Subject: Feed screw for our wire-erosion machine

Hello,

We build wire-erosion machines and need a ball screw with its nut and a bearing housing for one horizontal axis: 400 sets a year. Our slide's guides stop the nut turning and take all side load. Limit switches and buffers end the normal travel, but the nut must never run off the screw.

The slide needs 480 mm of travel at 2 m/min or more, against 2 kN of thrust either way. Our motor runs at up to 500 rpm, with 2.5 N m continuous and 10 N m at stall. Position is read at the motor, so there may be no play at 2 kN, lead error must stay within 0.01 mm in any 300 mm, and the shaft may stretch no more than 0.007 mm under 2 kN at full reach. We want 8,000 running hours at full speed and thrust.

Fixed on our side:
- Frame: 80 H7 bore, four M8 bolts on a 106 mm circle, 25° above and below horizontal. There is nothing to bolt to at the far end.
- Slide bracket: 67 H7 bore, four M8 bolts on an 83 mm circle, 30° above and below horizontal.
- Coupling: 25 mm bore, 8 mm key to DIN 6885, gripping the last 30 mm of a shaft that ends 71 mm behind the frame's face.

The room is 800 mm long, 140 wide and 105 high. One fitter lifts the set, so 14 kg at most. Bellows cover the screw, but damp and fine eroded metal get in. Service is by ordinary grease gun, and bought wear parts must be catalogue items.

This is a middle-priced product: it shouldn't cost more than a ground screw from a specialist. We want it made under your roof. You have turning, five-axis milling, grinding, heat treatment, sheet metal, printing and moulding, with the usual casting, forging and bearing suppliers, but no thread grinder.

Regards,
Machine design

# The design

## What the thrust and the motor ask

Two cases size the set: 2 kN in work, and a motor stalled at 10 N m. I assume 90% efficiency. With a 5 mm lead:

- Working torque: 2,000 × 0.005 / (2π × 0.9) = 1.8 N m, inside the motor's 2.5.
- Speed: 500 × 5 mm = 2.5 m/min.
- Stall thrust: 2π × 10 × 0.9 / 0.005 = 11.3 kN. Every piece in the thrust path must take this.

## Choosing the screw

| Choice | Taken | Alternatives, and why they lose |
|---|---|---|
| Lead | 5 mm | 10 mm needs 3.5 N m continuous. 4 mm only just reaches 2 m/min, and leaves a 1.1 mm ridge between 3 mm ball grooves before its edges are rounded |
| Shaft | 40 mm | 32 mm stretches about 9 µm at 2 kN. 50 mm adds 3.4 kg, and a wiper recess 10 mm larger leaves 1.5 mm of wall in the 67 mm barrel |
| No play | one nut, oversize balls | two nuts cost 57 mm of travel, leaving 481 mm, and double the nut's track cutting |
| Ball return | one strip inside the nut | four separate inserts through the wall would break the barrel's fit and open four leak paths |
| Tracks | cut, nitrided, lapped | hardening and grinding is the better process, but needs a thread grinder |

The shaft's stretch is worst with the nut at the far stop and the pull toward the free end. I take the root diameter of 37.2 mm over 588.5 mm, then the 30 mm journal over 45 mm: 5.2 + 0.6 = 5.8 µm.

The far end hangs free. At root diameter and 628 mm of overhang, the first bending speed is about 4,100 rpm, so 500 rpm is far below it.

## Balls that leave no play

The grooves are Gothic arches of 1.62 mm radius, which touch each 3 mm ball at four points, at 45°. The balls are 0.002 mm oversize. I estimate 1.1 kN of preload from that; play opens at about 2.8 times the preload, or 3 kN. Ball size is matched to each nut by its measured drag.

There are four circuits of 42 balls, 10 mm apart. I estimate a dynamic rating of 16 kN. With preload the effective load is about 2.3 kN, so life is (16/2.3)³ = 337 million turns, or 11,200 hours at 500 rpm. Three circuits at the same preload would give about 5,300 hours.

## Getting the balls back over the ridge

One strip carries four S-shaped channels. Each lifts its balls 1.3 mm, so they clear the shaft's crest by 0.3 mm, and sets them down one groove back. The strip's walls reach 0.2 mm below the ball's centre in the groove, so they push it up the flank and can't wedge over it. The groove's edges are rounded to R0.4.

Channel and nut groove meet at the same 3.5 mm mouth, so the ball meets no step. The slot's sides are radial, so the strip can't drop inward; the wipers close its ends.

## Holding the shaft from one end

Two 30 × 62 × 15 angular contact bearings with 60° contact sit face to face, which tolerates a small tilt between housing and nut better than back to back. One carries each direction of thrust:

- Toward the motor: shaft shoulder, inner rings, rear bearing, housing step, frame.
- Toward the free end: lock nut, spacer, inner rings, front bearing, cover, four M8 screws, housing, four M8 frame bolts. At stall each screw and bolt carries 2.8 kN, or 77 MPa on 36.6 mm².

The shaft's weakest section in this path is the 27.7 mm thread undercut: 11,300 / 603 = 19 MPa.

The cover's pilot meets the outer ring 0.02 mm before the flanges meet, so the screws nip the bearings; flange sealant fills the joint. A round flange for the 106 mm bolt circle is 126 mm across, too tall for the room, so housing and cover have flats 92 mm apart.

## Keeping the nut on, and dirt out

The nut can travel 538 mm between hard stops, which leaves 29 mm beyond each end of a centred 480 mm stroke. At the motor end a 3 mm boss on the cover meets the nut's steel rim, and the sunk bolt heads stay 1.5 mm clear. At the free end a collar held by a circlip meets the outer wiper.

The wipers' helical lips follow the shaft's groove with a small gap. Grease enters through a nipple in the flange and reaches an empty turn of the groove. Lip seals close both ends of the bearing room.

## Pieces and processes at 400 a year

| Piece | Material | Process, and what it asks |
|---|---|---|
| Shaft | 31CrMoV9 | turned, groove milled, nitrided, lapped and ground; centre holes, shoulder reliefs, open groove end |
| Nut | 31CrMoV9 | turned, milled, nitrided, lapped and ground; relief at the flange, R1 slot corners |
| Deflector strip | PA6-GF30 | moulded; channels open along one pull, drafted ends |
| Wipers (2) | acetal | turned from tube, helix cut inside |
| Housing, cover | C45 | turned, milled, seats ground |
| Spacer | C45 | turned, hardened, ground; lead-in for the seal |
| Stop collar | C45 | turned |

Nitriding needs no quench. A quench would warp a finished track, and we couldn't grind it true afterwards.

Balls, bearings, lip seals, lock nut, circlip, key, screws and grease nipple are bought.

## Order of assembly

1. Slide the strip into the nut. Lay in the balls with grease, on a keeper sleeve.
2. Fit wipers, wiper screws and nipple.
3. Wind the nut onto the shaft's free end, flange first. Measure drag; change ball size if needed.
4. Fit collar and circlip.
5. From the motor end, fit the cover with its seal, the bearings, packed with grease, and the housing. Draw the cover screws up crosswise.
6. Press in the second seal, push the spacer through it nose first, and run on the lock nut.
7. Fit the key, hold the shaft by a keyed hub and tighten the lock nut.

## Check against the brief

| Target | Verdict |
|---|---|
| 480 mm travel | met: 538 mm |
| Nut never runs off | to be tested: there is a hard stop at each end, but the circlip and outer wiper have yet to prove a stall |
| 2 m/min at 500 rpm | met: 2.5 m/min |
| 2 kN within 2.5 N m | to be tested: the thrust takes 1.8 N m, which leaves 0.7 for the drag of preload, bearings and seals |
| Stall at 10 N m | met in the shaft, 19 MPa against a yield of about 800, and in the cover screws, 2.8 kN against some 17 kN of clamp at class 8.8; tracks, bearings and the free-end stop to be tested |
| No play at 2 kN | to be tested; nut estimated free of play to 3 kN, bearing preload still to be chosen to match |
| Lead within 0.01 mm in 300 | to be tested on every screw; not claimed. If milling can't hold it, the screw must be bought ground |
| Shaft stretch 0.007 mm | met: 0.0058 mm; bearings and balls add their own give |
| 8,000 hours | to be tested; estimated 11,200 for the nut. The bearings' life has yet to be worked out from their maker's rating |
| Frame, bracket and coupling fits | met: 80 g6 spigot, 67 g6 barrel, bolts on 106 and 83 mm at the angles asked; 25 h6 seat with 30 mm of grip, ending 71 mm behind the frame's face |
| 800 × 140 × 105 mm | met: 720 × 126 × 92 |
| 14 kg | met: about 11 kg (shaft 6.3, housing 1.9, nut 1.1, cover 1.0, the rest 0.8), specified at 12.2 kg |
| Damp and eroded metal | to be tested; bare steel relies on its oil film |
| Grease gun, catalogue wear parts | met for the nut's nipple and for the bought balls, bearings and seals; the bearings are packed with grease for life. Handbooks give slow ball bearings about 20,000 hours on one packing at 70 °C, and 20,000 / 8,000 = 2.5; the bearing maker must still confirm it for this load. The wipers and deflector strip are our own |
| No dearer than a specialist's ground screw | missed |
| 400 a year | to be tested: the shaft's finishing cut takes an estimated 15.5 hours, or 6,200 hours a year, which fills one five-axis machine on three shifts. The nuts' tracks need a second machine, unless screw and nut are bought |

That cut is the main weakness: I estimate the set at more than twice the price of a bought ground screw. Track finish and even preload are also unproven. A thread grinder would cure both.

Milling the tracks here can't meet the price, so before release I have to ask: may we buy the screw and nut ready ground from a specialist, and make only the bearing unit ourselves? That gives up the wish to have it all made under our roof, and the bearing unit comes on top of the specialist's price. So the set still misses the target, unless that is meant for the screw and nut alone, which I must ask too. The model still has our own milled screw and nut, not bought ones.

Two smaller points remain. The outer wiper must be renewed after a crash at speed into the collar; that stays open until the collar is made wider than the 54 mm recess, to meet the nut's steel. And the nut may only come off onto a keeper sleeve, or the balls fall out.

design.py (build123d, millimetres) builds the pieces and their assembly, and ends with product, the parts list, where each made piece names the folder of its shop programs. Its other words: bodies: what moves as one, the first standing still; joins: how the copies of a body hold; joints: a tree, each at 0 in the pose drawn; stops: copies that meet at the end of a range; couples: gears, screws, belts and cables; order: each copy with the way it comes from, and how far; show: about six seconds of the product at work; stands: false if it is held, hung or bolted down; mounted: what a wall, door or bench holds; part_of: the larger machine; yearly: how many are made in a year; spec: the ratings, loads, sizes and flows of such a product; turn: leaves its place by turning; lead: screwed in along its way.

FILE: design.py
import math

from build123d import *


# Ball track: right hand, one start, Gothic arch
SHAFT_D, LEAD = 40, 5
BALL_D, BALL_CIRCLE = 3, 41
OVERSIZE = 0.002  # balls picked to suit each nut by its drag: 1.1 kN of preload, and no play up to 3 kN
ARCH_R, CONTACT = 0.54 * BALL_D, 45
ARCH_OFFSET = Vector(ARCH_R - BALL_D / 2, 0).rotate(Axis.Z, CONTACT)  # of a flank's centre from the ball's
CREST_R = 0.4  # the returning balls roll over the shaft's rounded edges
ROOT_D, ROOT_W = 37.2, 1.5  # relief at the root of the shaft's groove, which holds grease

# Edges, and reliefs at ground shoulders
CHAMFER, EDGE = 1, 0.5
RELIEF_W, RELIEF_DEPTH = 2, 0.4

# Shaft; places along it count from the cover's face
LENGTH, TIP = 720, 609
GROOVE_START, GROOVE_END = -3, 598
RUNOUT_D, RUNOUT_W = 36, 5  # the groove ends in a relief under the cover
GROOVE_CHAMFER = 1.5  # at both ends, to below the root
STUB_D = 29.96
CENTRE_D, CENTRE_PILOT, CENTRE_DEPTH = 6.7, 3.15, 7  # DIN 332 A 3.15
CLIP_GROOVE_D, CLIP_GROOVE_W, CLIP_T = 28.6, 1.6, 1.5  # DIN 471 30 x 1.5
SHOULDER, JOURNAL_D = -19, 30  # bearing seat 30 js5, a push fit: the lock nut clamps the rings
THREAD_D, THREAD_PITCH, UNDERCUT_D, UNDERCUT_W = 30, 1.5, 27.7, 3  # M30 x 1.5
DRIVE_D, DRIVE_L = 25, 32  # coupling seat 25 h6
KEY_W, KEY_H, KEY_L = 8, 7, 20  # DIN 6885 A
KEYWAY_W, KEYWAY_DEPTH = 7.96, 4  # 8 P9

# Nut; its origin is its middle
NUT_AT, NUT_L, BARREL_D = 552, 57, 66.98  # barrel 67 g6 in the slide's bracket
FLANGE_D, FLANGE_FLATS, FLANGE_T = 101, 90, 12
BOLT_CIRCLE, BOLT_HOLE, BOLT_ANGLES = 83, 9, (30, 150, 210, 330)  # for M8, ISO 273
BOLT_SINK = 6.5  # ISO 4762 heads stay 1.5 clear of the cover when the flange meets its boss
NUT_BORE = 42
RECESS_D, WIPER_D = 54, 53.9
WIPER_T, WIPER_BORE, LIP_BORE, LIP_TIP, LIP_ANGLE = 6, 40.4, 38, 0.7, 80  # a gap seal, just clear of the shaft
GRUB_D, GRUB_L = 3, 6  # ISO 4026, two to a wiper, set with thread locker
GRUB_CLEAR = 3.6  # their holes in the flange are plain down to the barrel's diameter
DIMPLE_D, DIMPLE_DEPTH = 3.1, 2  # the wiper screws enter the wipers
PORT_D, PORT_CORE, PORT_DEPTH, PORT_DRILLED, PORT_DROP = 6, 5, 8, 11, 7.5  # grease port M6 x 1 in the far flat
DUCT_D, DUCT_L, DUCT_ANGLE = 3, 23, 10  # it slants past the wiper into an empty turn of the groove
NIPPLE_THREAD, NIPPLE_H = 5.5, 10.5  # DIN 71412 A

# Ball return: one strip with a channel for each circuit, in a dovetail slot that the two wipers close
CIRCUITS, CIRCUIT_STEP, BALLS = 4, 2 * LEAD, 42
RETURN_ANGLE, RETURN_LIFT, CHANNEL_W, CHANNEL_DRAFT = 24, 1.3, 3.2, 2
DEFLECTOR_BORE, DRAFT = 40.6, 0.6  # the walls reach under a ball's middle, and so push it up the shaft's flank
SLOT_D, SLOT_ANGLE, SLOT_R = 49, 26, 1  # a push fit between radial sides, so the strip can't drop inward
END_PLAY = 0.1  # between the wipers, for the nylon to swell
MOUTH_W, EASE_ANGLE, EASE_END = 3.5, 10, 2.8  # channel and nut groove widen to one mouth, so a ball meets no step

# Stop collar
COLLAR_D, COLLAR_BORE, COLLAR_T = 45, 30, 6

# Bearing unit
HOUSING_D, HOUSING_FLATS, HOUSING_SEAT = 126, 92, -40
SPIGOT_D, HOUSING_END = 79.98, -62  # 80 g6 in the machine's frame, mostly
COVER_T, BOSS_D, BOSS_H, COVER_BORE = 15, 60, 3, 45
PILOT_D, COVER_GAP = 61.94, 0.02  # the pilot is ground to nip the outer rings; the screws close the gap on flange sealant
SCREW_CIRCLE, SCREW_D, SCREW_L, SINK_D, SINK_DEPTH = 106, 8, 20, 14, 8
TAP_CORE, TAP_DEPTH, TAP_DRILLED = 6.8, 15, 19
MOUNT_ANGLES = (25, 155, 205, 335)  # M8 for the frame's bolts
BEARING_BORE, BEARING_D, BEARING_W = 30, 62, 15  # screw support bearings in 62 H6
STEP_BORE = 48  # the housing's step seats an outer ring on one side and a seal on the other
SEAL_D, SEAL_W, SEAL_DEPTH = 52, 7, 10  # DIN 3760 A 40 x 52 x 7
SPACER_BORE, SPACER_L, LOCK_NUT_D, LOCK_NUT_W = 30.05, 15, 45, 12
NOSE_D, NOSE_L = 36.8, 4.5  # the spacer's lead-in for the seal's lip, DIN 3760

AXIS_Z = HOUSING_FLATS / 2
DRIVE_END = TIP - LENGTH
DRIVE_SHOULDER = DRIVE_END + DRIVE_L
KEY_AT = DRIVE_END + (DRIVE_L - RELIEF_W) / 2
BEARING_STEP = SHOULDER - 2 * BEARING_W
SEAL_STEP = HOUSING_END + EDGE + SEAL_W
LOCK_FACE = BEARING_STEP - SPACER_L
THREAD_END = LOCK_FACE + 1
CLIP_AT = GROOVE_END + COLLAR_T
HOUSING_FACE = -COVER_T - COVER_GAP
FLANGE_FACE = FLANGE_T - NUT_L / 2
WIPER_AT = (NUT_L - WIPER_T) / 2
TRACK_END = NUT_L / 2 - WIPER_T
PARTING = (SLOT_D / 2 - SLOT_R) * math.cos(math.radians(SLOT_ANGLE) - math.asin(SLOT_R / (SLOT_D / 2 - SLOT_R)))
UP = (Align.CENTER, Align.CENTER, Align.MIN)
DOWN = (Align.CENTER, Align.CENTER, Align.MAX)

SHAFT_STEPS = [  # diameter, from, to
    (DRIVE_D, DRIVE_END, DRIVE_SHOULDER - RELIEF_W),
    (DRIVE_D - 2 * RELIEF_DEPTH, DRIVE_SHOULDER - RELIEF_W, DRIVE_SHOULDER),
    (THREAD_D, DRIVE_SHOULDER, THREAD_END),
    (UNDERCUT_D, THREAD_END, THREAD_END + UNDERCUT_W),
    (JOURNAL_D, THREAD_END + UNDERCUT_W, SHOULDER - RELIEF_W),
    (BEARING_BORE - 2 * RELIEF_DEPTH, SHOULDER - RELIEF_W, SHOULDER),
    (SHAFT_D, SHOULDER, GROOVE_START - RUNOUT_W / 2),
    (RUNOUT_D, GROOVE_START - RUNOUT_W / 2, GROOVE_START + RUNOUT_W / 2),
    (SHAFT_D, GROOVE_START + RUNOUT_W / 2, GROOVE_END),
    (STUB_D, GROOVE_END, CLIP_AT),
    (CLIP_GROOVE_D, CLIP_AT, CLIP_AT + CLIP_GROOVE_W),
    (STUB_D, CLIP_AT + CLIP_GROOVE_W, TIP),
]
SHAFT_CHAMFERS = {(DRIVE_D, DRIVE_END): CHAMFER, (THREAD_D, DRIVE_SHOULDER): CHAMFER, (JOURNAL_D, THREAD_END + UNDERCUT_W): EDGE,
                  (SHAFT_D, SHOULDER): CHAMFER, (SHAFT_D, GROOVE_START + RUNOUT_W / 2): GROOVE_CHAMFER, (SHAFT_D, GROOVE_END): GROOVE_CHAMFER,
                  (STUB_D, TIP): EDGE}

SCREW_PLACES = PolarLocations(SCREW_CIRCLE / 2, 4, 45).locations
MOUNT_PLACES = [Rot(Z=a) * Pos(SCREW_CIRCLE / 2, 0) for a in MOUNT_ANGLES]
BOLT_PLACES = [Rot(Z=a) * Pos(BOLT_CIRCLE / 2, 0) for a in BOLT_ANGLES]
# Each return straddles a ridge of the nut's thread
RETURN_PLACES = [Pos(Z=(k - (CIRCUITS - 1) / 2) * CIRCUIT_STEP) for k in range(CIRCUITS)]
SLOT = Rot(Z=180)
WIPER_PLACES = [Rot(X=a) * Pos(Z=WIPER_AT) for a in (0, 180)]
GRUB_AXES = [Rot(Y=90), Rot(Y=-90)]
PORT = Pos(FLANGE_FLATS / 2, -PORT_DROP, FLANGE_FACE - FLANGE_T / 2) * Rot(Y=90)
DUCT = PORT * Pos(Z=-PORT_DEPTH / 2) * Rot(Y=DUCT_ANGLE)


def rims(part, *places):
    """The circular edges at each (diameter, z)."""
    circles = part.edges().filter_by(GeomType.CIRCLE)
    return [e for e in circles for d, z in places if abs(2 * e.radius - d) + abs(e.arc_center.Z - z) < 1e-4]


def steps(*rows):
    """Half section of a turned body, from rows of (diameter, from, to)."""
    with BuildSketch() as section:
        for d, a, b in rows:
            with Locations((0, a)):
                Rectangle(d / 2, b - a, align=Align.MIN)
    return section.sketch


def arch(side):
    """Gothic arch about the ball's centre; side is -1 for the shaft's groove and 1 for the nut's."""
    with BuildSketch() as section:
        for flank, mode in ((1, Mode.ADD), (-1, Mode.INTERSECT)):
            with Locations(Pos(-side * ARCH_OFFSET.X, flank * ARCH_OFFSET.Y) * Rot(Z=90 * flank)):
                Circle(ARCH_R, mode=mode)
    return section.sketch


def shaft_groove():
    """The shaft's arch with its root relief and rounded edges, which run out just above the land."""
    flanks, land = arch(-1), (SHAFT_D - BALL_CIRCLE) / 2 + 0.02
    with BuildSketch() as section:
        add(flanks)
        with Locations(((ROOT_D + ROOT_W - BALL_CIRCLE) / 2, 0)):
            Circle(ROOT_W / 2)
        with Locations((land + BALL_D / 2, 0)):
            Rectangle(BALL_D, BALL_D + 2 * CREST_R)
        fillet(section.vertices().group_by(Axis.X)[-2].sort_by_distance((land, 0))[:2], CREST_R)
    return section.sketch


def dovetail():
    """Section of the deflector's slot."""
    side = Vector(SLOT_D, 0).rotate(Axis.Z, SLOT_ANGLE)
    with BuildSketch() as section:
        Polygon((0, 0), (side.X, -side.Y), (side.X, side.Y), align=None)
        with Locations(Rot(Z=90)):
            Circle(SLOT_D / 2, mode=Mode.INTERSECT)
        fillet(section.vertices().group_by(Axis.X)[-1], SLOT_R)
    return section.sketch


def one_turn(section, d):
    """A section swept once round a helix of diameter d."""
    with BuildPart() as turn:
        with BuildLine():
            Helix(LEAD, LEAD, d / 2)
        with BuildSketch(Plane.XZ):
            with Locations((d / 2, 0)):
                add(section)
        sweep(is_frenet=True)
    return turn.part


def ball_path(angle):
    """A ball's centre, so many degrees from its return: there it rises over the ridge and goes back one lead."""
    over = math.pi / 2 * math.sin(math.pi / 2 * max(-1, min(1, angle / RETURN_ANGLE)))
    r = BALL_CIRCLE / 2 + RETURN_LIFT * math.cos(over)
    return Vector(r, 0, LEAD * (angle / 360 - math.sin(over) / 2)).rotate(Axis.Z, angle)


def across_path(angle):
    """The plane square to the ball's path."""
    way = ball_path(angle + 0.1) - ball_path(angle - 0.1)
    return Plane(ball_path(angle), x_dir=way.cross(Vector(-1, 0, 0)), z_dir=way)


def eased_mouth():
    """The room that eases a ball from the deflector into the nut's loaded groove."""
    with BuildPart() as mouth:
        for along in (-0.2, 0.2, 0.6, 1):
            with BuildSketch(across_path(SLOT_ANGLE + along * EASE_ANGLE)):
                Circle((MOUTH_W + along * (EASE_END - MOUTH_W)) / 2)
        loft()
    return mouth.part


def tapped_hole(d, core, depth, drilled):
    """The room of a blind tapped hole, from z = 0 down."""
    with BuildPart() as hole:
        with BuildSketch(Plane.XZ):
            Polygon((0, 0), (0, -drilled - 0.3 * core), (core / 2, -drilled), (core / 2, -depth), (d / 2, -depth), (d / 2, 0), align=None)
        revolve(axis=Axis.Z)
    return hole.part


def ring(d, bore, length):
    with BuildPart() as part:
        Cylinder(d / 2, length, align=UP)
        Hole(bore / 2)
        chamfer(part.edges().filter_by(GeomType.CIRCLE), EDGE)
    return part.part


def make_shaft():
    section, groove = steps(*SHAFT_STEPS), one_turn(shaft_groove(), BALL_CIRCLE)
    with BuildPart() as shaft:
        with BuildSketch(Plane.YZ):
            add(section)
        revolve(axis=Axis.Z)
        for place, size in SHAFT_CHAMFERS.items():
            chamfer(rims(shaft, place), size)
        with Locations(Pos(Z=TIP), Pos(Z=DRIVE_END) * Rot(X=180)):
            CounterSinkHole(CENTRE_PILOT / 2, CENTRE_D / 2, CENTRE_DEPTH, 60)
        with BuildSketch(Plane.ZX.offset(DRIVE_D / 2)):
            with Locations((KEY_AT, 0)):
                SlotOverall(KEY_L, KEYWAY_W)
        extrude(amount=-KEYWAY_DEPTH, mode=Mode.SUBTRACT)
        with Locations(*[(0, 0, z) for z in range(GROOVE_START, GROOVE_END, LEAD)]):
            add(groove, mode=Mode.SUBTRACT)
    return shaft.part


def make_nut():
    groove, port = one_turn(arch(1), BALL_CIRCLE), tapped_hole(PORT_D, PORT_CORE, PORT_DEPTH, PORT_DRILLED)
    slot, mouth, turns = dovetail(), eased_mouth(), math.ceil(TRACK_END / LEAD)
    with BuildPart() as nut:
        with BuildSketch(Plane.YZ):
            add(steps((FLANGE_D, -NUT_L / 2, FLANGE_FACE),
                      (BARREL_D - 2 * RELIEF_DEPTH, FLANGE_FACE, FLANGE_FACE + RELIEF_W),
                      (BARREL_D, FLANGE_FACE + RELIEF_W, NUT_L / 2)))
            add(steps((RECESS_D, -NUT_L / 2, -TRACK_END), (NUT_BORE, -TRACK_END, TRACK_END), (RECESS_D, TRACK_END, NUT_L / 2)), mode=Mode.SUBTRACT)
        revolve(axis=Axis.Z)
        chamfer(rims(nut, (BARREL_D, NUT_L / 2)), CHAMFER)
        chamfer(rims(nut, (FLANGE_D, -NUT_L / 2), (FLANGE_D, FLANGE_FACE), (RECESS_D, -NUT_L / 2), (RECESS_D, NUT_L / 2)), EDGE)
        Box(FLANGE_FLATS, FLANGE_FLATS, 2 * NUT_L, mode=Mode.INTERSECT)
        with Locations(*[(0, 0, k * LEAD) for k in range(-turns, turns)]):
            add(groove, mode=Mode.SUBTRACT)
        with BuildSketch(SLOT):
            add(slot)
        extrude(amount=NUT_L, both=True, mode=Mode.SUBTRACT)
        with Locations(*[SLOT * place * Rot(X=a) for place in RETURN_PLACES for a in (0, 180)]):
            add(mouth, mode=Mode.SUBTRACT)
        with Locations(*[Rot(X=180) * Pos(Z=NUT_L / 2) * place for place in BOLT_PLACES]):
            CounterBoreHole(BOLT_HOLE / 2, SINK_D / 2, BOLT_SINK)
        with Locations(*[WIPER_PLACES[1] * axis * Pos(Z=FLANGE_FLATS / 2) for axis in GRUB_AXES]):
            Hole(GRUB_CLEAR / 2, (FLANGE_FLATS - BARREL_D) / 2)
        with Locations(*[place * GRUB_AXES[0] for place in WIPER_PLACES]):
            Hole(GRUB_D / 2)
        with Locations(PORT):
            add(port, mode=Mode.SUBTRACT)
        with Locations(DUCT):
            Cylinder(DUCT_D / 2, DUCT_L, align=DOWN, mode=Mode.SUBTRACT)
    return nut.part


def deflector_body():
    """The deflector before its face and channels are cut; its ends are drafted from where it is widest."""
    section = dovetail()
    with BuildPart() as body:
        with BuildSketch(Plane.YZ.offset(PARTING)):
            Rectangle(SLOT_D, 2 * TRACK_END - END_PLAY)
        extrude(amount=2 * BALL_D, both=True, taper=DRAFT)
        extrude(section, amount=NUT_L, both=True, mode=Mode.INTERSECT)
    return body.part


def channel_section(angle):
    """The return channel, open toward the shaft."""
    width = CHANNEL_W + (MOUTH_W - CHANNEL_W) * (angle / SLOT_ANGLE) ** 2
    with BuildSketch(across_path(angle)) as section:
        with BuildLine():
            roof = CenterArc((0, 0), width / 2, CHANNEL_DRAFT, 180 - 2 * CHANNEL_DRAFT)
            Polyline(roof @ 1, roof @ 1 + (roof % 1) * BALL_D, roof @ 0 - (roof % 0) * BALL_D, roof @ 0)
        make_face()
    return section.sketch


def make_deflector():
    body, channel = deflector_body(), loft([channel_section(a) for a in range(-RETURN_ANGLE - 9, RETURN_ANGLE + 10, 3)])
    with BuildPart() as deflector:
        add(body)
        with Locations(Rot(Z=90)):
            Hole(DEFLECTOR_BORE / 2)
        with Locations(*RETURN_PLACES):
            add(channel, mode=Mode.SUBTRACT)
    return deflector.part


def make_wiper():
    depth = (WIPER_BORE - LIP_BORE) / 2 + EDGE
    with BuildSketch() as gap:  # the shaft's ridge runs here, between two turns of the lip
        with Locations((depth / 2 - EDGE, 0)):
            Trapezoid(LEAD - LIP_TIP + 2 * EDGE * math.tan(math.radians(LIP_ANGLE / 2)), depth, 90 - LIP_ANGLE / 2, rotation=-90)
    groove = one_turn(gap.sketch, LIP_BORE)
    with BuildPart() as wiper:
        Cylinder(WIPER_D / 2, WIPER_T)
        chamfer(wiper.edges().filter_by(GeomType.CIRCLE), EDGE)
        with Locations(Rot(Z=90)):
            Hole(LIP_BORE / 2)
        with Locations(*[(0, 0, k * LEAD - WIPER_AT % LEAD) for k in (-1.5, -0.5, 0.5)]):
            add(groove, mode=Mode.SUBTRACT)
        with Locations(*[axis * Pos(Z=WIPER_D / 2) for axis in GRUB_AXES]):
            Hole(DIMPLE_D / 2, DIMPLE_DEPTH)
    return wiper.part


def make_housing():
    tapped = tapped_hole(SCREW_D, TAP_CORE, TAP_DEPTH, TAP_DRILLED)
    with BuildPart() as housing:
        with BuildSketch(Plane.YZ):
            add(steps((SPIGOT_D, HOUSING_END, HOUSING_SEAT - RELIEF_W),
                      (SPIGOT_D - 2 * RELIEF_DEPTH, HOUSING_SEAT - RELIEF_W, HOUSING_SEAT),
                      (HOUSING_D, HOUSING_SEAT, HOUSING_FACE)))
            add(steps((SEAL_D, HOUSING_END, SEAL_STEP),
                      (STEP_BORE, SEAL_STEP, BEARING_STEP),
                      (BEARING_D + 2 * RELIEF_DEPTH, BEARING_STEP, BEARING_STEP + RELIEF_W),
                      (BEARING_D, BEARING_STEP + RELIEF_W, HOUSING_FACE)), mode=Mode.SUBTRACT)
        revolve(axis=Axis.Z)
        chamfer(rims(housing, (HOUSING_D, HOUSING_SEAT), (SPIGOT_D, HOUSING_END), (BEARING_D, HOUSING_FACE), (SEAL_D, HOUSING_END)), CHAMFER)
        Box(2 * HOUSING_D, HOUSING_FLATS, 2 * HOUSING_D, mode=Mode.INTERSECT)
        with Locations(*[Pos(Z=HOUSING_FACE) * p for p in SCREW_PLACES], *[Pos(Z=HOUSING_SEAT) * p * Rot(X=180) for p in MOUNT_PLACES]):
            add(tapped, mode=Mode.SUBTRACT)
    return housing.part


def make_cover():
    with BuildPart() as cover:
        with BuildSketch(Plane.YZ):
            add(steps((PILOT_D, SHOULDER, -COVER_T), (HOUSING_D, -COVER_T, 0), (BOSS_D, 0, BOSS_H)))
            add(steps((SEAL_D, SHOULDER, SHOULDER + SEAL_DEPTH), (COVER_BORE, SHOULDER + SEAL_DEPTH, BOSS_H)), mode=Mode.SUBTRACT)
        revolve(axis=Axis.Z)
        chamfer(rims(cover, (HOUSING_D, 0), (SEAL_D, SHOULDER)), CHAMFER)
        chamfer(rims(cover, (PILOT_D, SHOULDER), (BOSS_D, BOSS_H), (COVER_BORE, BOSS_H)), EDGE)
        Box(2 * HOUSING_D, HOUSING_FLATS, 2 * HOUSING_D, mode=Mode.INTERSECT)
        with Locations(*SCREW_PLACES):
            CounterBoreHole(BOLT_HOLE / 2, SINK_D / 2, SINK_DEPTH)
    return cover.part


def make_spacer():
    with BuildPart() as spacer:
        with BuildSketch(Plane.YZ):
            Polygon((0, 0), (SHAFT_D / 2, 0), (SHAFT_D / 2, SPACER_L - NOSE_L), (NOSE_D / 2, SPACER_L), (0, SPACER_L), align=None)
        revolve(axis=Axis.Z)
        Hole(SPACER_BORE / 2)
        chamfer(rims(spacer, (SHAFT_D, 0), (SPACER_BORE, 0), (SPACER_BORE, SPACER_L)), EDGE)
    return spacer.part


def make_stop_collar():
    return ring(COLLAR_D, COLLAR_BORE, COLLAR_T)


# Bought parts
def make_ball():
    with BuildPart() as ball:
        Sphere((BALL_D + OVERSIZE) / 2)
    return ball.part


def make_bearing():
    """Outer ring, with its high shoulder on z = 0, and inner ring with its balls."""
    row, ball = (BEARING_BORE + BEARING_D) / 4, 7.2  # no cage
    with BuildPart() as outer:
        add(ring(BEARING_D, 2 * row + 2, BEARING_W))
        with Locations((0, 0, BEARING_W / 2)):
            Cylinder(row + 3.5, BEARING_W, align=UP, mode=Mode.SUBTRACT)
            Torus(row, 0.505 * ball, mode=Mode.SUBTRACT)
    with BuildPart() as inner:
        add(ring(2 * row - 5, BEARING_BORE, BEARING_W))
        with Locations((0, 0, BEARING_W / 2)):
            with PolarLocations(row, 18, 10):
                Sphere(ball / 2)
    return outer.part, inner.part


def make_lip_seal():
    lip, rim = SHAFT_D / 2, SEAL_D / 2  # as fitted; when free, the lip is smaller and the rim larger
    with BuildPart() as seal:  # its air side lies on z = 0
        with BuildSketch(Plane.XZ):
            Polygon((rim, 0), (rim, SEAL_W), (rim - 1.5, SEAL_W), (rim - 1.5, 2), (lip + 2.2, 2), (lip + 2.5, 6.5),
                    (lip + 1.5, 6.5), (lip, 5), (lip + 1.4, 2), (lip + 1.5, 0), align=None)
        revolve(axis=Axis.Z)
        chamfer(rims(seal, (SEAL_D, 0), (SEAL_D, SEAL_W)), EDGE)
    return seal.part


def make_lock_nut():
    with BuildPart() as nut:
        Cylinder(LOCK_NUT_D / 2, LOCK_NUT_W, align=UP)
        chamfer(rims(nut, (LOCK_NUT_D, 0)), (LOCK_NUT_D - SHAFT_D) / 2)
        Hole(THREAD_D / 2)
        with PolarLocations(LOCK_NUT_D / 2, 3, 60):  # spanner slots
            Box(4, 5, LOCK_NUT_W, align=UP, mode=Mode.SUBTRACT)
        with PolarLocations(LOCK_NUT_D / 2, 3):  # its own locking screws
            with Locations(Pos(Z=7) * Rot(Y=90)):
                CounterBoreHole(1.5, 3, 1, 2)
    return nut.part


def make_circlip():
    r = CLIP_GROOVE_D / 2
    with BuildPart() as clip:
        with BuildSketch():
            with Locations((0, 0.7)):
                Circle(r + 2.8)
            with Locations((0, -r - 1)):  # lugs and gap
                RectangleRounded(12.2, 7, 1.5)
                Rectangle(4.2, 8, mode=Mode.SUBTRACT)
            with Locations((-4.1, -r - 2.3), (4.1, -r - 2.3)):
                Circle(1, mode=Mode.SUBTRACT)
            Circle(r, mode=Mode.SUBTRACT)
        extrude(amount=CLIP_T)
    return clip.part


def make_key():
    with BuildPart() as key:
        with BuildSketch():
            SlotOverall(KEY_L, KEY_W)
        extrude(amount=KEY_H)
    return key.part


def make_grease_nipple():
    with BuildPart() as nipple:
        Cylinder(PORT_D / 2, NIPPLE_THREAD, align=DOWN)
        chamfer(rims(nipple, (PORT_D, -NIPPLE_THREAD)), PORT_D / 10)
        with BuildSketch():
            RegularPolygon(3.5, 6, major_radius=False, rotation=30)
        extrude(amount=3)
        with BuildSketch(Plane.XZ):
            Polygon((0, 3), (3, 3), (2.45, 4.4), (2.45, 5.8), (3.25, 6.8), (3.25, 7.9), (1.6, NIPPLE_H), (0, NIPPLE_H), align=None)
        revolve(axis=Axis.Z)
        with Locations((0, 0, NIPPLE_H)):
            Hole(1, 0.5)
            with Locations((0, 0, -0.9)):
                Sphere(0.9)  # the ball that closes it
        with Locations((0, 0, -NIPPLE_THREAD)):
            Hole(1.25, NIPPLE_THREAD + 3)
    return nipple.part


def socket_screw(d, length, key, head=0):
    with BuildPart() as screw:
        Cylinder(d / 2, length, align=DOWN)
        chamfer(rims(screw, (d, -length)), d / 10)
        if head:
            Cylinder(head / 2, d, align=UP)
            chamfer(rims(screw, (head, d)), d / 10)
        with BuildSketch(screw.faces().sort_by(Axis.Z)[-1]):
            RegularPolygon(key / 2, 6, major_radius=False)
        extrude(amount=-0.55 * d, mode=Mode.SUBTRACT)
    return screw.part


def at(x):
    """A place on the screw's axis; a piece's z runs along the screw and its y points up."""
    return Plane.YZ.offset(x).location * Pos(Y=AXIS_Z)


CIRCUIT = Edge.make_spline([ball_path(a) for a in range(-180, 180, 2)], periodic=True)
BALL_PLACES = [SLOT * place * Pos(CIRCUIT @ (k / BALLS)) for place in RETURN_PLACES for k in range(BALLS)]

if __name__ == "__main__":
    ball, wiper, seal = make_ball(), make_wiper(), make_lip_seal()
    outer_ring, inner_ring = make_bearing()
    cover_screw, grub = socket_screw(SCREW_D, SCREW_L, 6, head=13), socket_screw(GRUB_D, GRUB_L, 1.5)
    back = Rot(Y=180)
    bearings = [at(SHOULDER) * back, at(BEARING_STEP)]  # face to face
    wipers = [at(NUT_AT) * place for place in WIPER_PLACES]
    assembly = Compound(children=[
        at(0) * make_housing(),  # Housing-1
        at(0) * make_cover(),  # Cover-1
        *[at(-SINK_DEPTH) * place * cover_screw for place in SCREW_PLACES],  # Cover screw
        at(SHOULDER + SEAL_DEPTH) * back * seal,  # Lip seal-1
        at(SEAL_STEP - SEAL_W) * seal,  # Lip seal-2
        *[place * outer_ring for place in bearings],  # Bearing outer ring
        *[place * inner_ring for place in bearings],  # Bearing inner ring
        at(0) * make_shaft(),  # Screw shaft-1
        at(LOCK_FACE) * make_spacer(),  # Spacer-1
        at(LOCK_FACE) * back * make_lock_nut(),  # Lock nut-1
        at(KEY_AT) * Plane.ZX.offset(DRIVE_D / 2 - KEYWAY_DEPTH).location * make_key(),  # Key-1
        at(GROOVE_END) * make_stop_collar(),  # Stop collar-1
        at(CLIP_AT) * Rot(Z=45) * make_circlip(),  # Circlip-1
        at(NUT_AT) * make_nut(),  # Ball nut-1
        at(NUT_AT) * SLOT * make_deflector(),  # Deflector-1
        *[at(NUT_AT) * place * ball for place in BALL_PLACES],  # Ball
        *[place * wiper for place in wipers],  # Wiper
        *[place * axis * Pos(Z=WIPER_D / 2 - DIMPLE_DEPTH + GRUB_L) * grub for place in wipers for axis in GRUB_AXES],  # Wiper screw
        at(NUT_AT) * PORT * make_grease_nipple(),  # Grease nipple-1
    ])


def copies(name, count):
    return [f"{name}-{k + 1}" for k in range(count)]


def through_bore(place):
    """The path of what goes in along the nut's bore, and then outward to its place."""
    return [list(Plane(at(0) * place).x_dir * -6), [NUT_L, 0, 0]]


FREE_END, MOTOR_END, ON_AXIS = [1, 0, 0], [-1, 0, 0], [0, 0, AXIS_Z]
TRAVEL = [BOSS_H - NUT_AT + NUT_L / 2, GROOVE_END - NUT_AT - NUT_L / 2]
FEED = -LEAD / 360  # mm a degree of the shaft
SHOW_TURNS = 60
THRUST, PEAK_TORQUE = 2000, 10
BEARING = {"bought": "angular contact bearing 30 x 62 x 15, 60 deg, P4", "material": "bearing steel 100Cr6", "finish": "ground steel", "grams": 110}

product = {
    "name": "Ball screw 40 x 5 with flanged nut and bearing housing",
    "yearly": 400,
    "pieces": {
        "Screw shaft": {"folder": "shaft", "material": "nitriding steel 31CrMoV9", "finish": "ground steel",
                        "threads": [{"male": True, "d": THREAD_D, "pitch": THREAD_PITCH, "from": [0, 0, DRIVE_SHOULDER], "to": [0, 0, THREAD_END]}]},
        "Ball nut": {"folder": "nut", "material": "nitriding steel 31CrMoV9", "finish": "ground steel"},
        "Deflector": {"folder": "deflector", "material": "PA6-GF30", "finish": "black plastic"},
        "Wiper": {"folder": "wiper", "material": "acetal (POM)", "finish": "light grey plastic"},
        "Housing": {"folder": "housing", "material": "steel C45", "finish": "bright steel"},
        "Cover": {"folder": "cover", "material": "steel C45", "finish": "bright steel"},
        "Spacer": {"folder": "spacer", "material": "steel C45", "finish": "ground steel"},
        "Stop collar": {"folder": "stop_collar", "material": "steel C45", "finish": "bright steel"},
        "Ball": {"bought": f"BALL {BALL_D + OVERSIZE}"},
        "Bearing outer ring": BEARING,
        "Bearing inner ring": BEARING,
        "Lip seal": {"bought": "rotary shaft seal 40 x 52 x 7, type A, nbr", "material": "rubber NBR", "finish": "black rubber", "grams": 13},
        "Lock nut": {"bought": "precision lock nut M30 x 1.5, 45 x 12, radial screws", "material": "alloy steel 42CrMo4", "finish": "blackened steel",
                     "grams": 78, "threads": [{"male": False, "d": THREAD_D, "pitch": THREAD_PITCH, "from": [0, 0, 0], "to": [0, 0, LOCK_NUT_W]}]},
        "Circlip": {"bought": "shaft circlip DIN 471 30 x 1.5, groove 28.6 x 1.6", "material": "spring steel", "finish": "blackened spring steel", "grams": 3},
        "Key": {"bought": "parallel key DIN6885 A 8 x 7 x 20, steel C45", "material": "steel C45", "finish": "bright steel", "grams": 8},
        "Cover screw": {"bought": "ISO4762 M8x20", "finish": "blackened steel"},
        "Wiper screw": {"bought": "ISO4026 M3x6", "finish": "blackened steel"},
        "Grease nipple": {"bought": "grease nipple M6, DIN 71412 A, straight", "material": "zinc steel", "finish": "zinc steel", "grams": 3,
                          "threads": [{"male": True, "d": PORT_D, "pitch": 1, "from": [0, 0, -NIPPLE_THREAD], "to": [0, 0, 0]}]},
    },
    "bodies": {
        "housing": ["Housing-1"],
        "shaft": ["Screw shaft-1", "Spacer-1", "Lock nut-1", "Key-1", "Stop collar-1", "Circlip-1", *copies("Bearing inner ring", 2)],
        "nut": ["Ball nut-1", "Grease nipple-1", "Deflector-1", *copies("Ball", CIRCUITS * BALLS), *copies("Wiper", 2), *copies("Wiper screw", 4)],
    },
    "joins": [
        ["Key-1", "Screw shaft-1", "press"],
        ["Lip seal-1", "Cover-1", "press"],
        ["Lip seal-2", "Housing-1", "press"],
        ["Circlip-1", "Screw shaft-1", "snap"],
    ],
    "joints": [
        {"name": "turn", "type": "hinge", "on": "housing", "moves": "shaft", "at": [SHOULDER - BEARING_W, 0, AXIS_Z], "axis": FREE_END,
         "range": [mm / FEED for mm in reversed(TRAVEL)]},
        # The guides of the machine's slide keep the nut from turning
        {"name": "feed", "type": "slide", "on": "housing", "moves": "nut", "at": [NUT_AT, 0, AXIS_Z], "axis": FREE_END, "range": TRAVEL},
    ],
    "couples": [{"follows": "feed", "drive": "turn", "ratio": FEED, "between": ["Ball-1", "Screw shaft-1"]}],
    # The machine's limit switches and buffers end the stroke; these stops keep the nut and its balls on the track
    "stops": [
        {"joint": "feed", "at": TRAVEL[0], "between": ["Ball nut-1", "Cover-1"]},
        {"joint": "feed", "at": TRAVEL[1], "between": ["Wiper-1", "Stop collar-1"]},
    ],
    "order": [
        {"put": ["Screw shaft-1"]},
        {"group": "nut", "steps": [
            {"put": ["Ball nut-1"]},
            {"put": ["Deflector-1"], "from": FREE_END, "travel": NUT_L},
            # Grease and a keeper sleeve hold the balls until the shaft pushes the sleeve out
            *[{"put": copies("Ball", CIRCUITS * BALLS)[k::BALLS], "path": through_bore(Rot(Z=360 * k / BALLS))} for k in range(BALLS)],
            {"put": ["Wiper-1"], "from": FREE_END, "travel": 15},  # turned so that its lip continues the nut's groove
            {"put": ["Wiper-2"], "from": MOTOR_END, "travel": 15},
            {"put": ["Wiper screw-1", "Wiper screw-3"], "from": [0, 1, 0], "travel": 30},
            {"put": ["Wiper screw-2", "Wiper screw-4"], "from": [0, -1, 0], "travel": 30},
            {"put": ["Grease nipple-1"], "from": [0, 1, 0], "travel": 15},
        ]},
        {"put": ["@nut"], "from": FREE_END, "travel": 90, "lead": LEAD, "at": ON_AXIS},
        {"put": ["Stop collar-1"], "from": FREE_END, "travel": 20},
        {"put": ["Circlip-1"], "from": FREE_END, "travel": 15},
        {"group": "cover", "steps": [{"put": ["Cover-1"]}, {"put": ["Lip seal-1"], "from": MOTOR_END, "travel": 20}]},
        {"put": ["@cover"], "from": MOTOR_END, "travel": 120},
        {"put": ["Bearing outer ring-1", "Bearing inner ring-1"], "from": MOTOR_END, "travel": 100},
        {"put": ["Bearing outer ring-2", "Bearing inner ring-2"], "from": MOTOR_END, "travel": 85},
        {"put": ["Housing-1"], "from": MOTOR_END, "travel": 105},
        {"put": copies("Cover screw", 4), "from": FREE_END, "travel": 35},
        {"put": ["Lip seal-2"], "from": MOTOR_END, "travel": 65},
        {"put": ["Spacer-1"], "from": MOTOR_END, "travel": 70},  # it enters the seal from the air side, and can't fold the lip
        {"put": ["Lock nut-1"], "from": MOTOR_END, "travel": 55},
        {"put": ["Key-1"], "from": [0, 0, 1], "travel": 15},  # a keyed hub then holds the shaft while the lock nut is tightened
    ],
    "show": [{"move": {"turn": 360 * SHOW_TURNS}, "seconds": 3.5}, {"move": {"turn": 0}, "seconds": 3.5}],
    "part_of": "wire EDM machine",
    "stands": False,
    "mounted": ["Housing-1"],
    "spec": {
        "size": [LENGTH, HOUSING_D, HOUSING_FLATS],
        "grams": 12200,
        "mates": [["Screw shaft-1", "keyed shaft 25"], ["Ball nut-1", "PCD 83"], ["Ball nut-1", "M6"], ["Housing-1", "PCD 106"]],
        "work": [{"drive": "turn", "by": "motor", "out": "feed", "travel": TRAVEL[1] - TRAVEL[0], "newtons": THRUST, "rated": 1000 * PEAK_TORQUE}],
        "loads": [{"on": "Ball nut-1", "newtons": THRUST, "way": FREE_END}, {"joint": "turn", "newton_metres": PEAK_TORQUE}],
    },
}
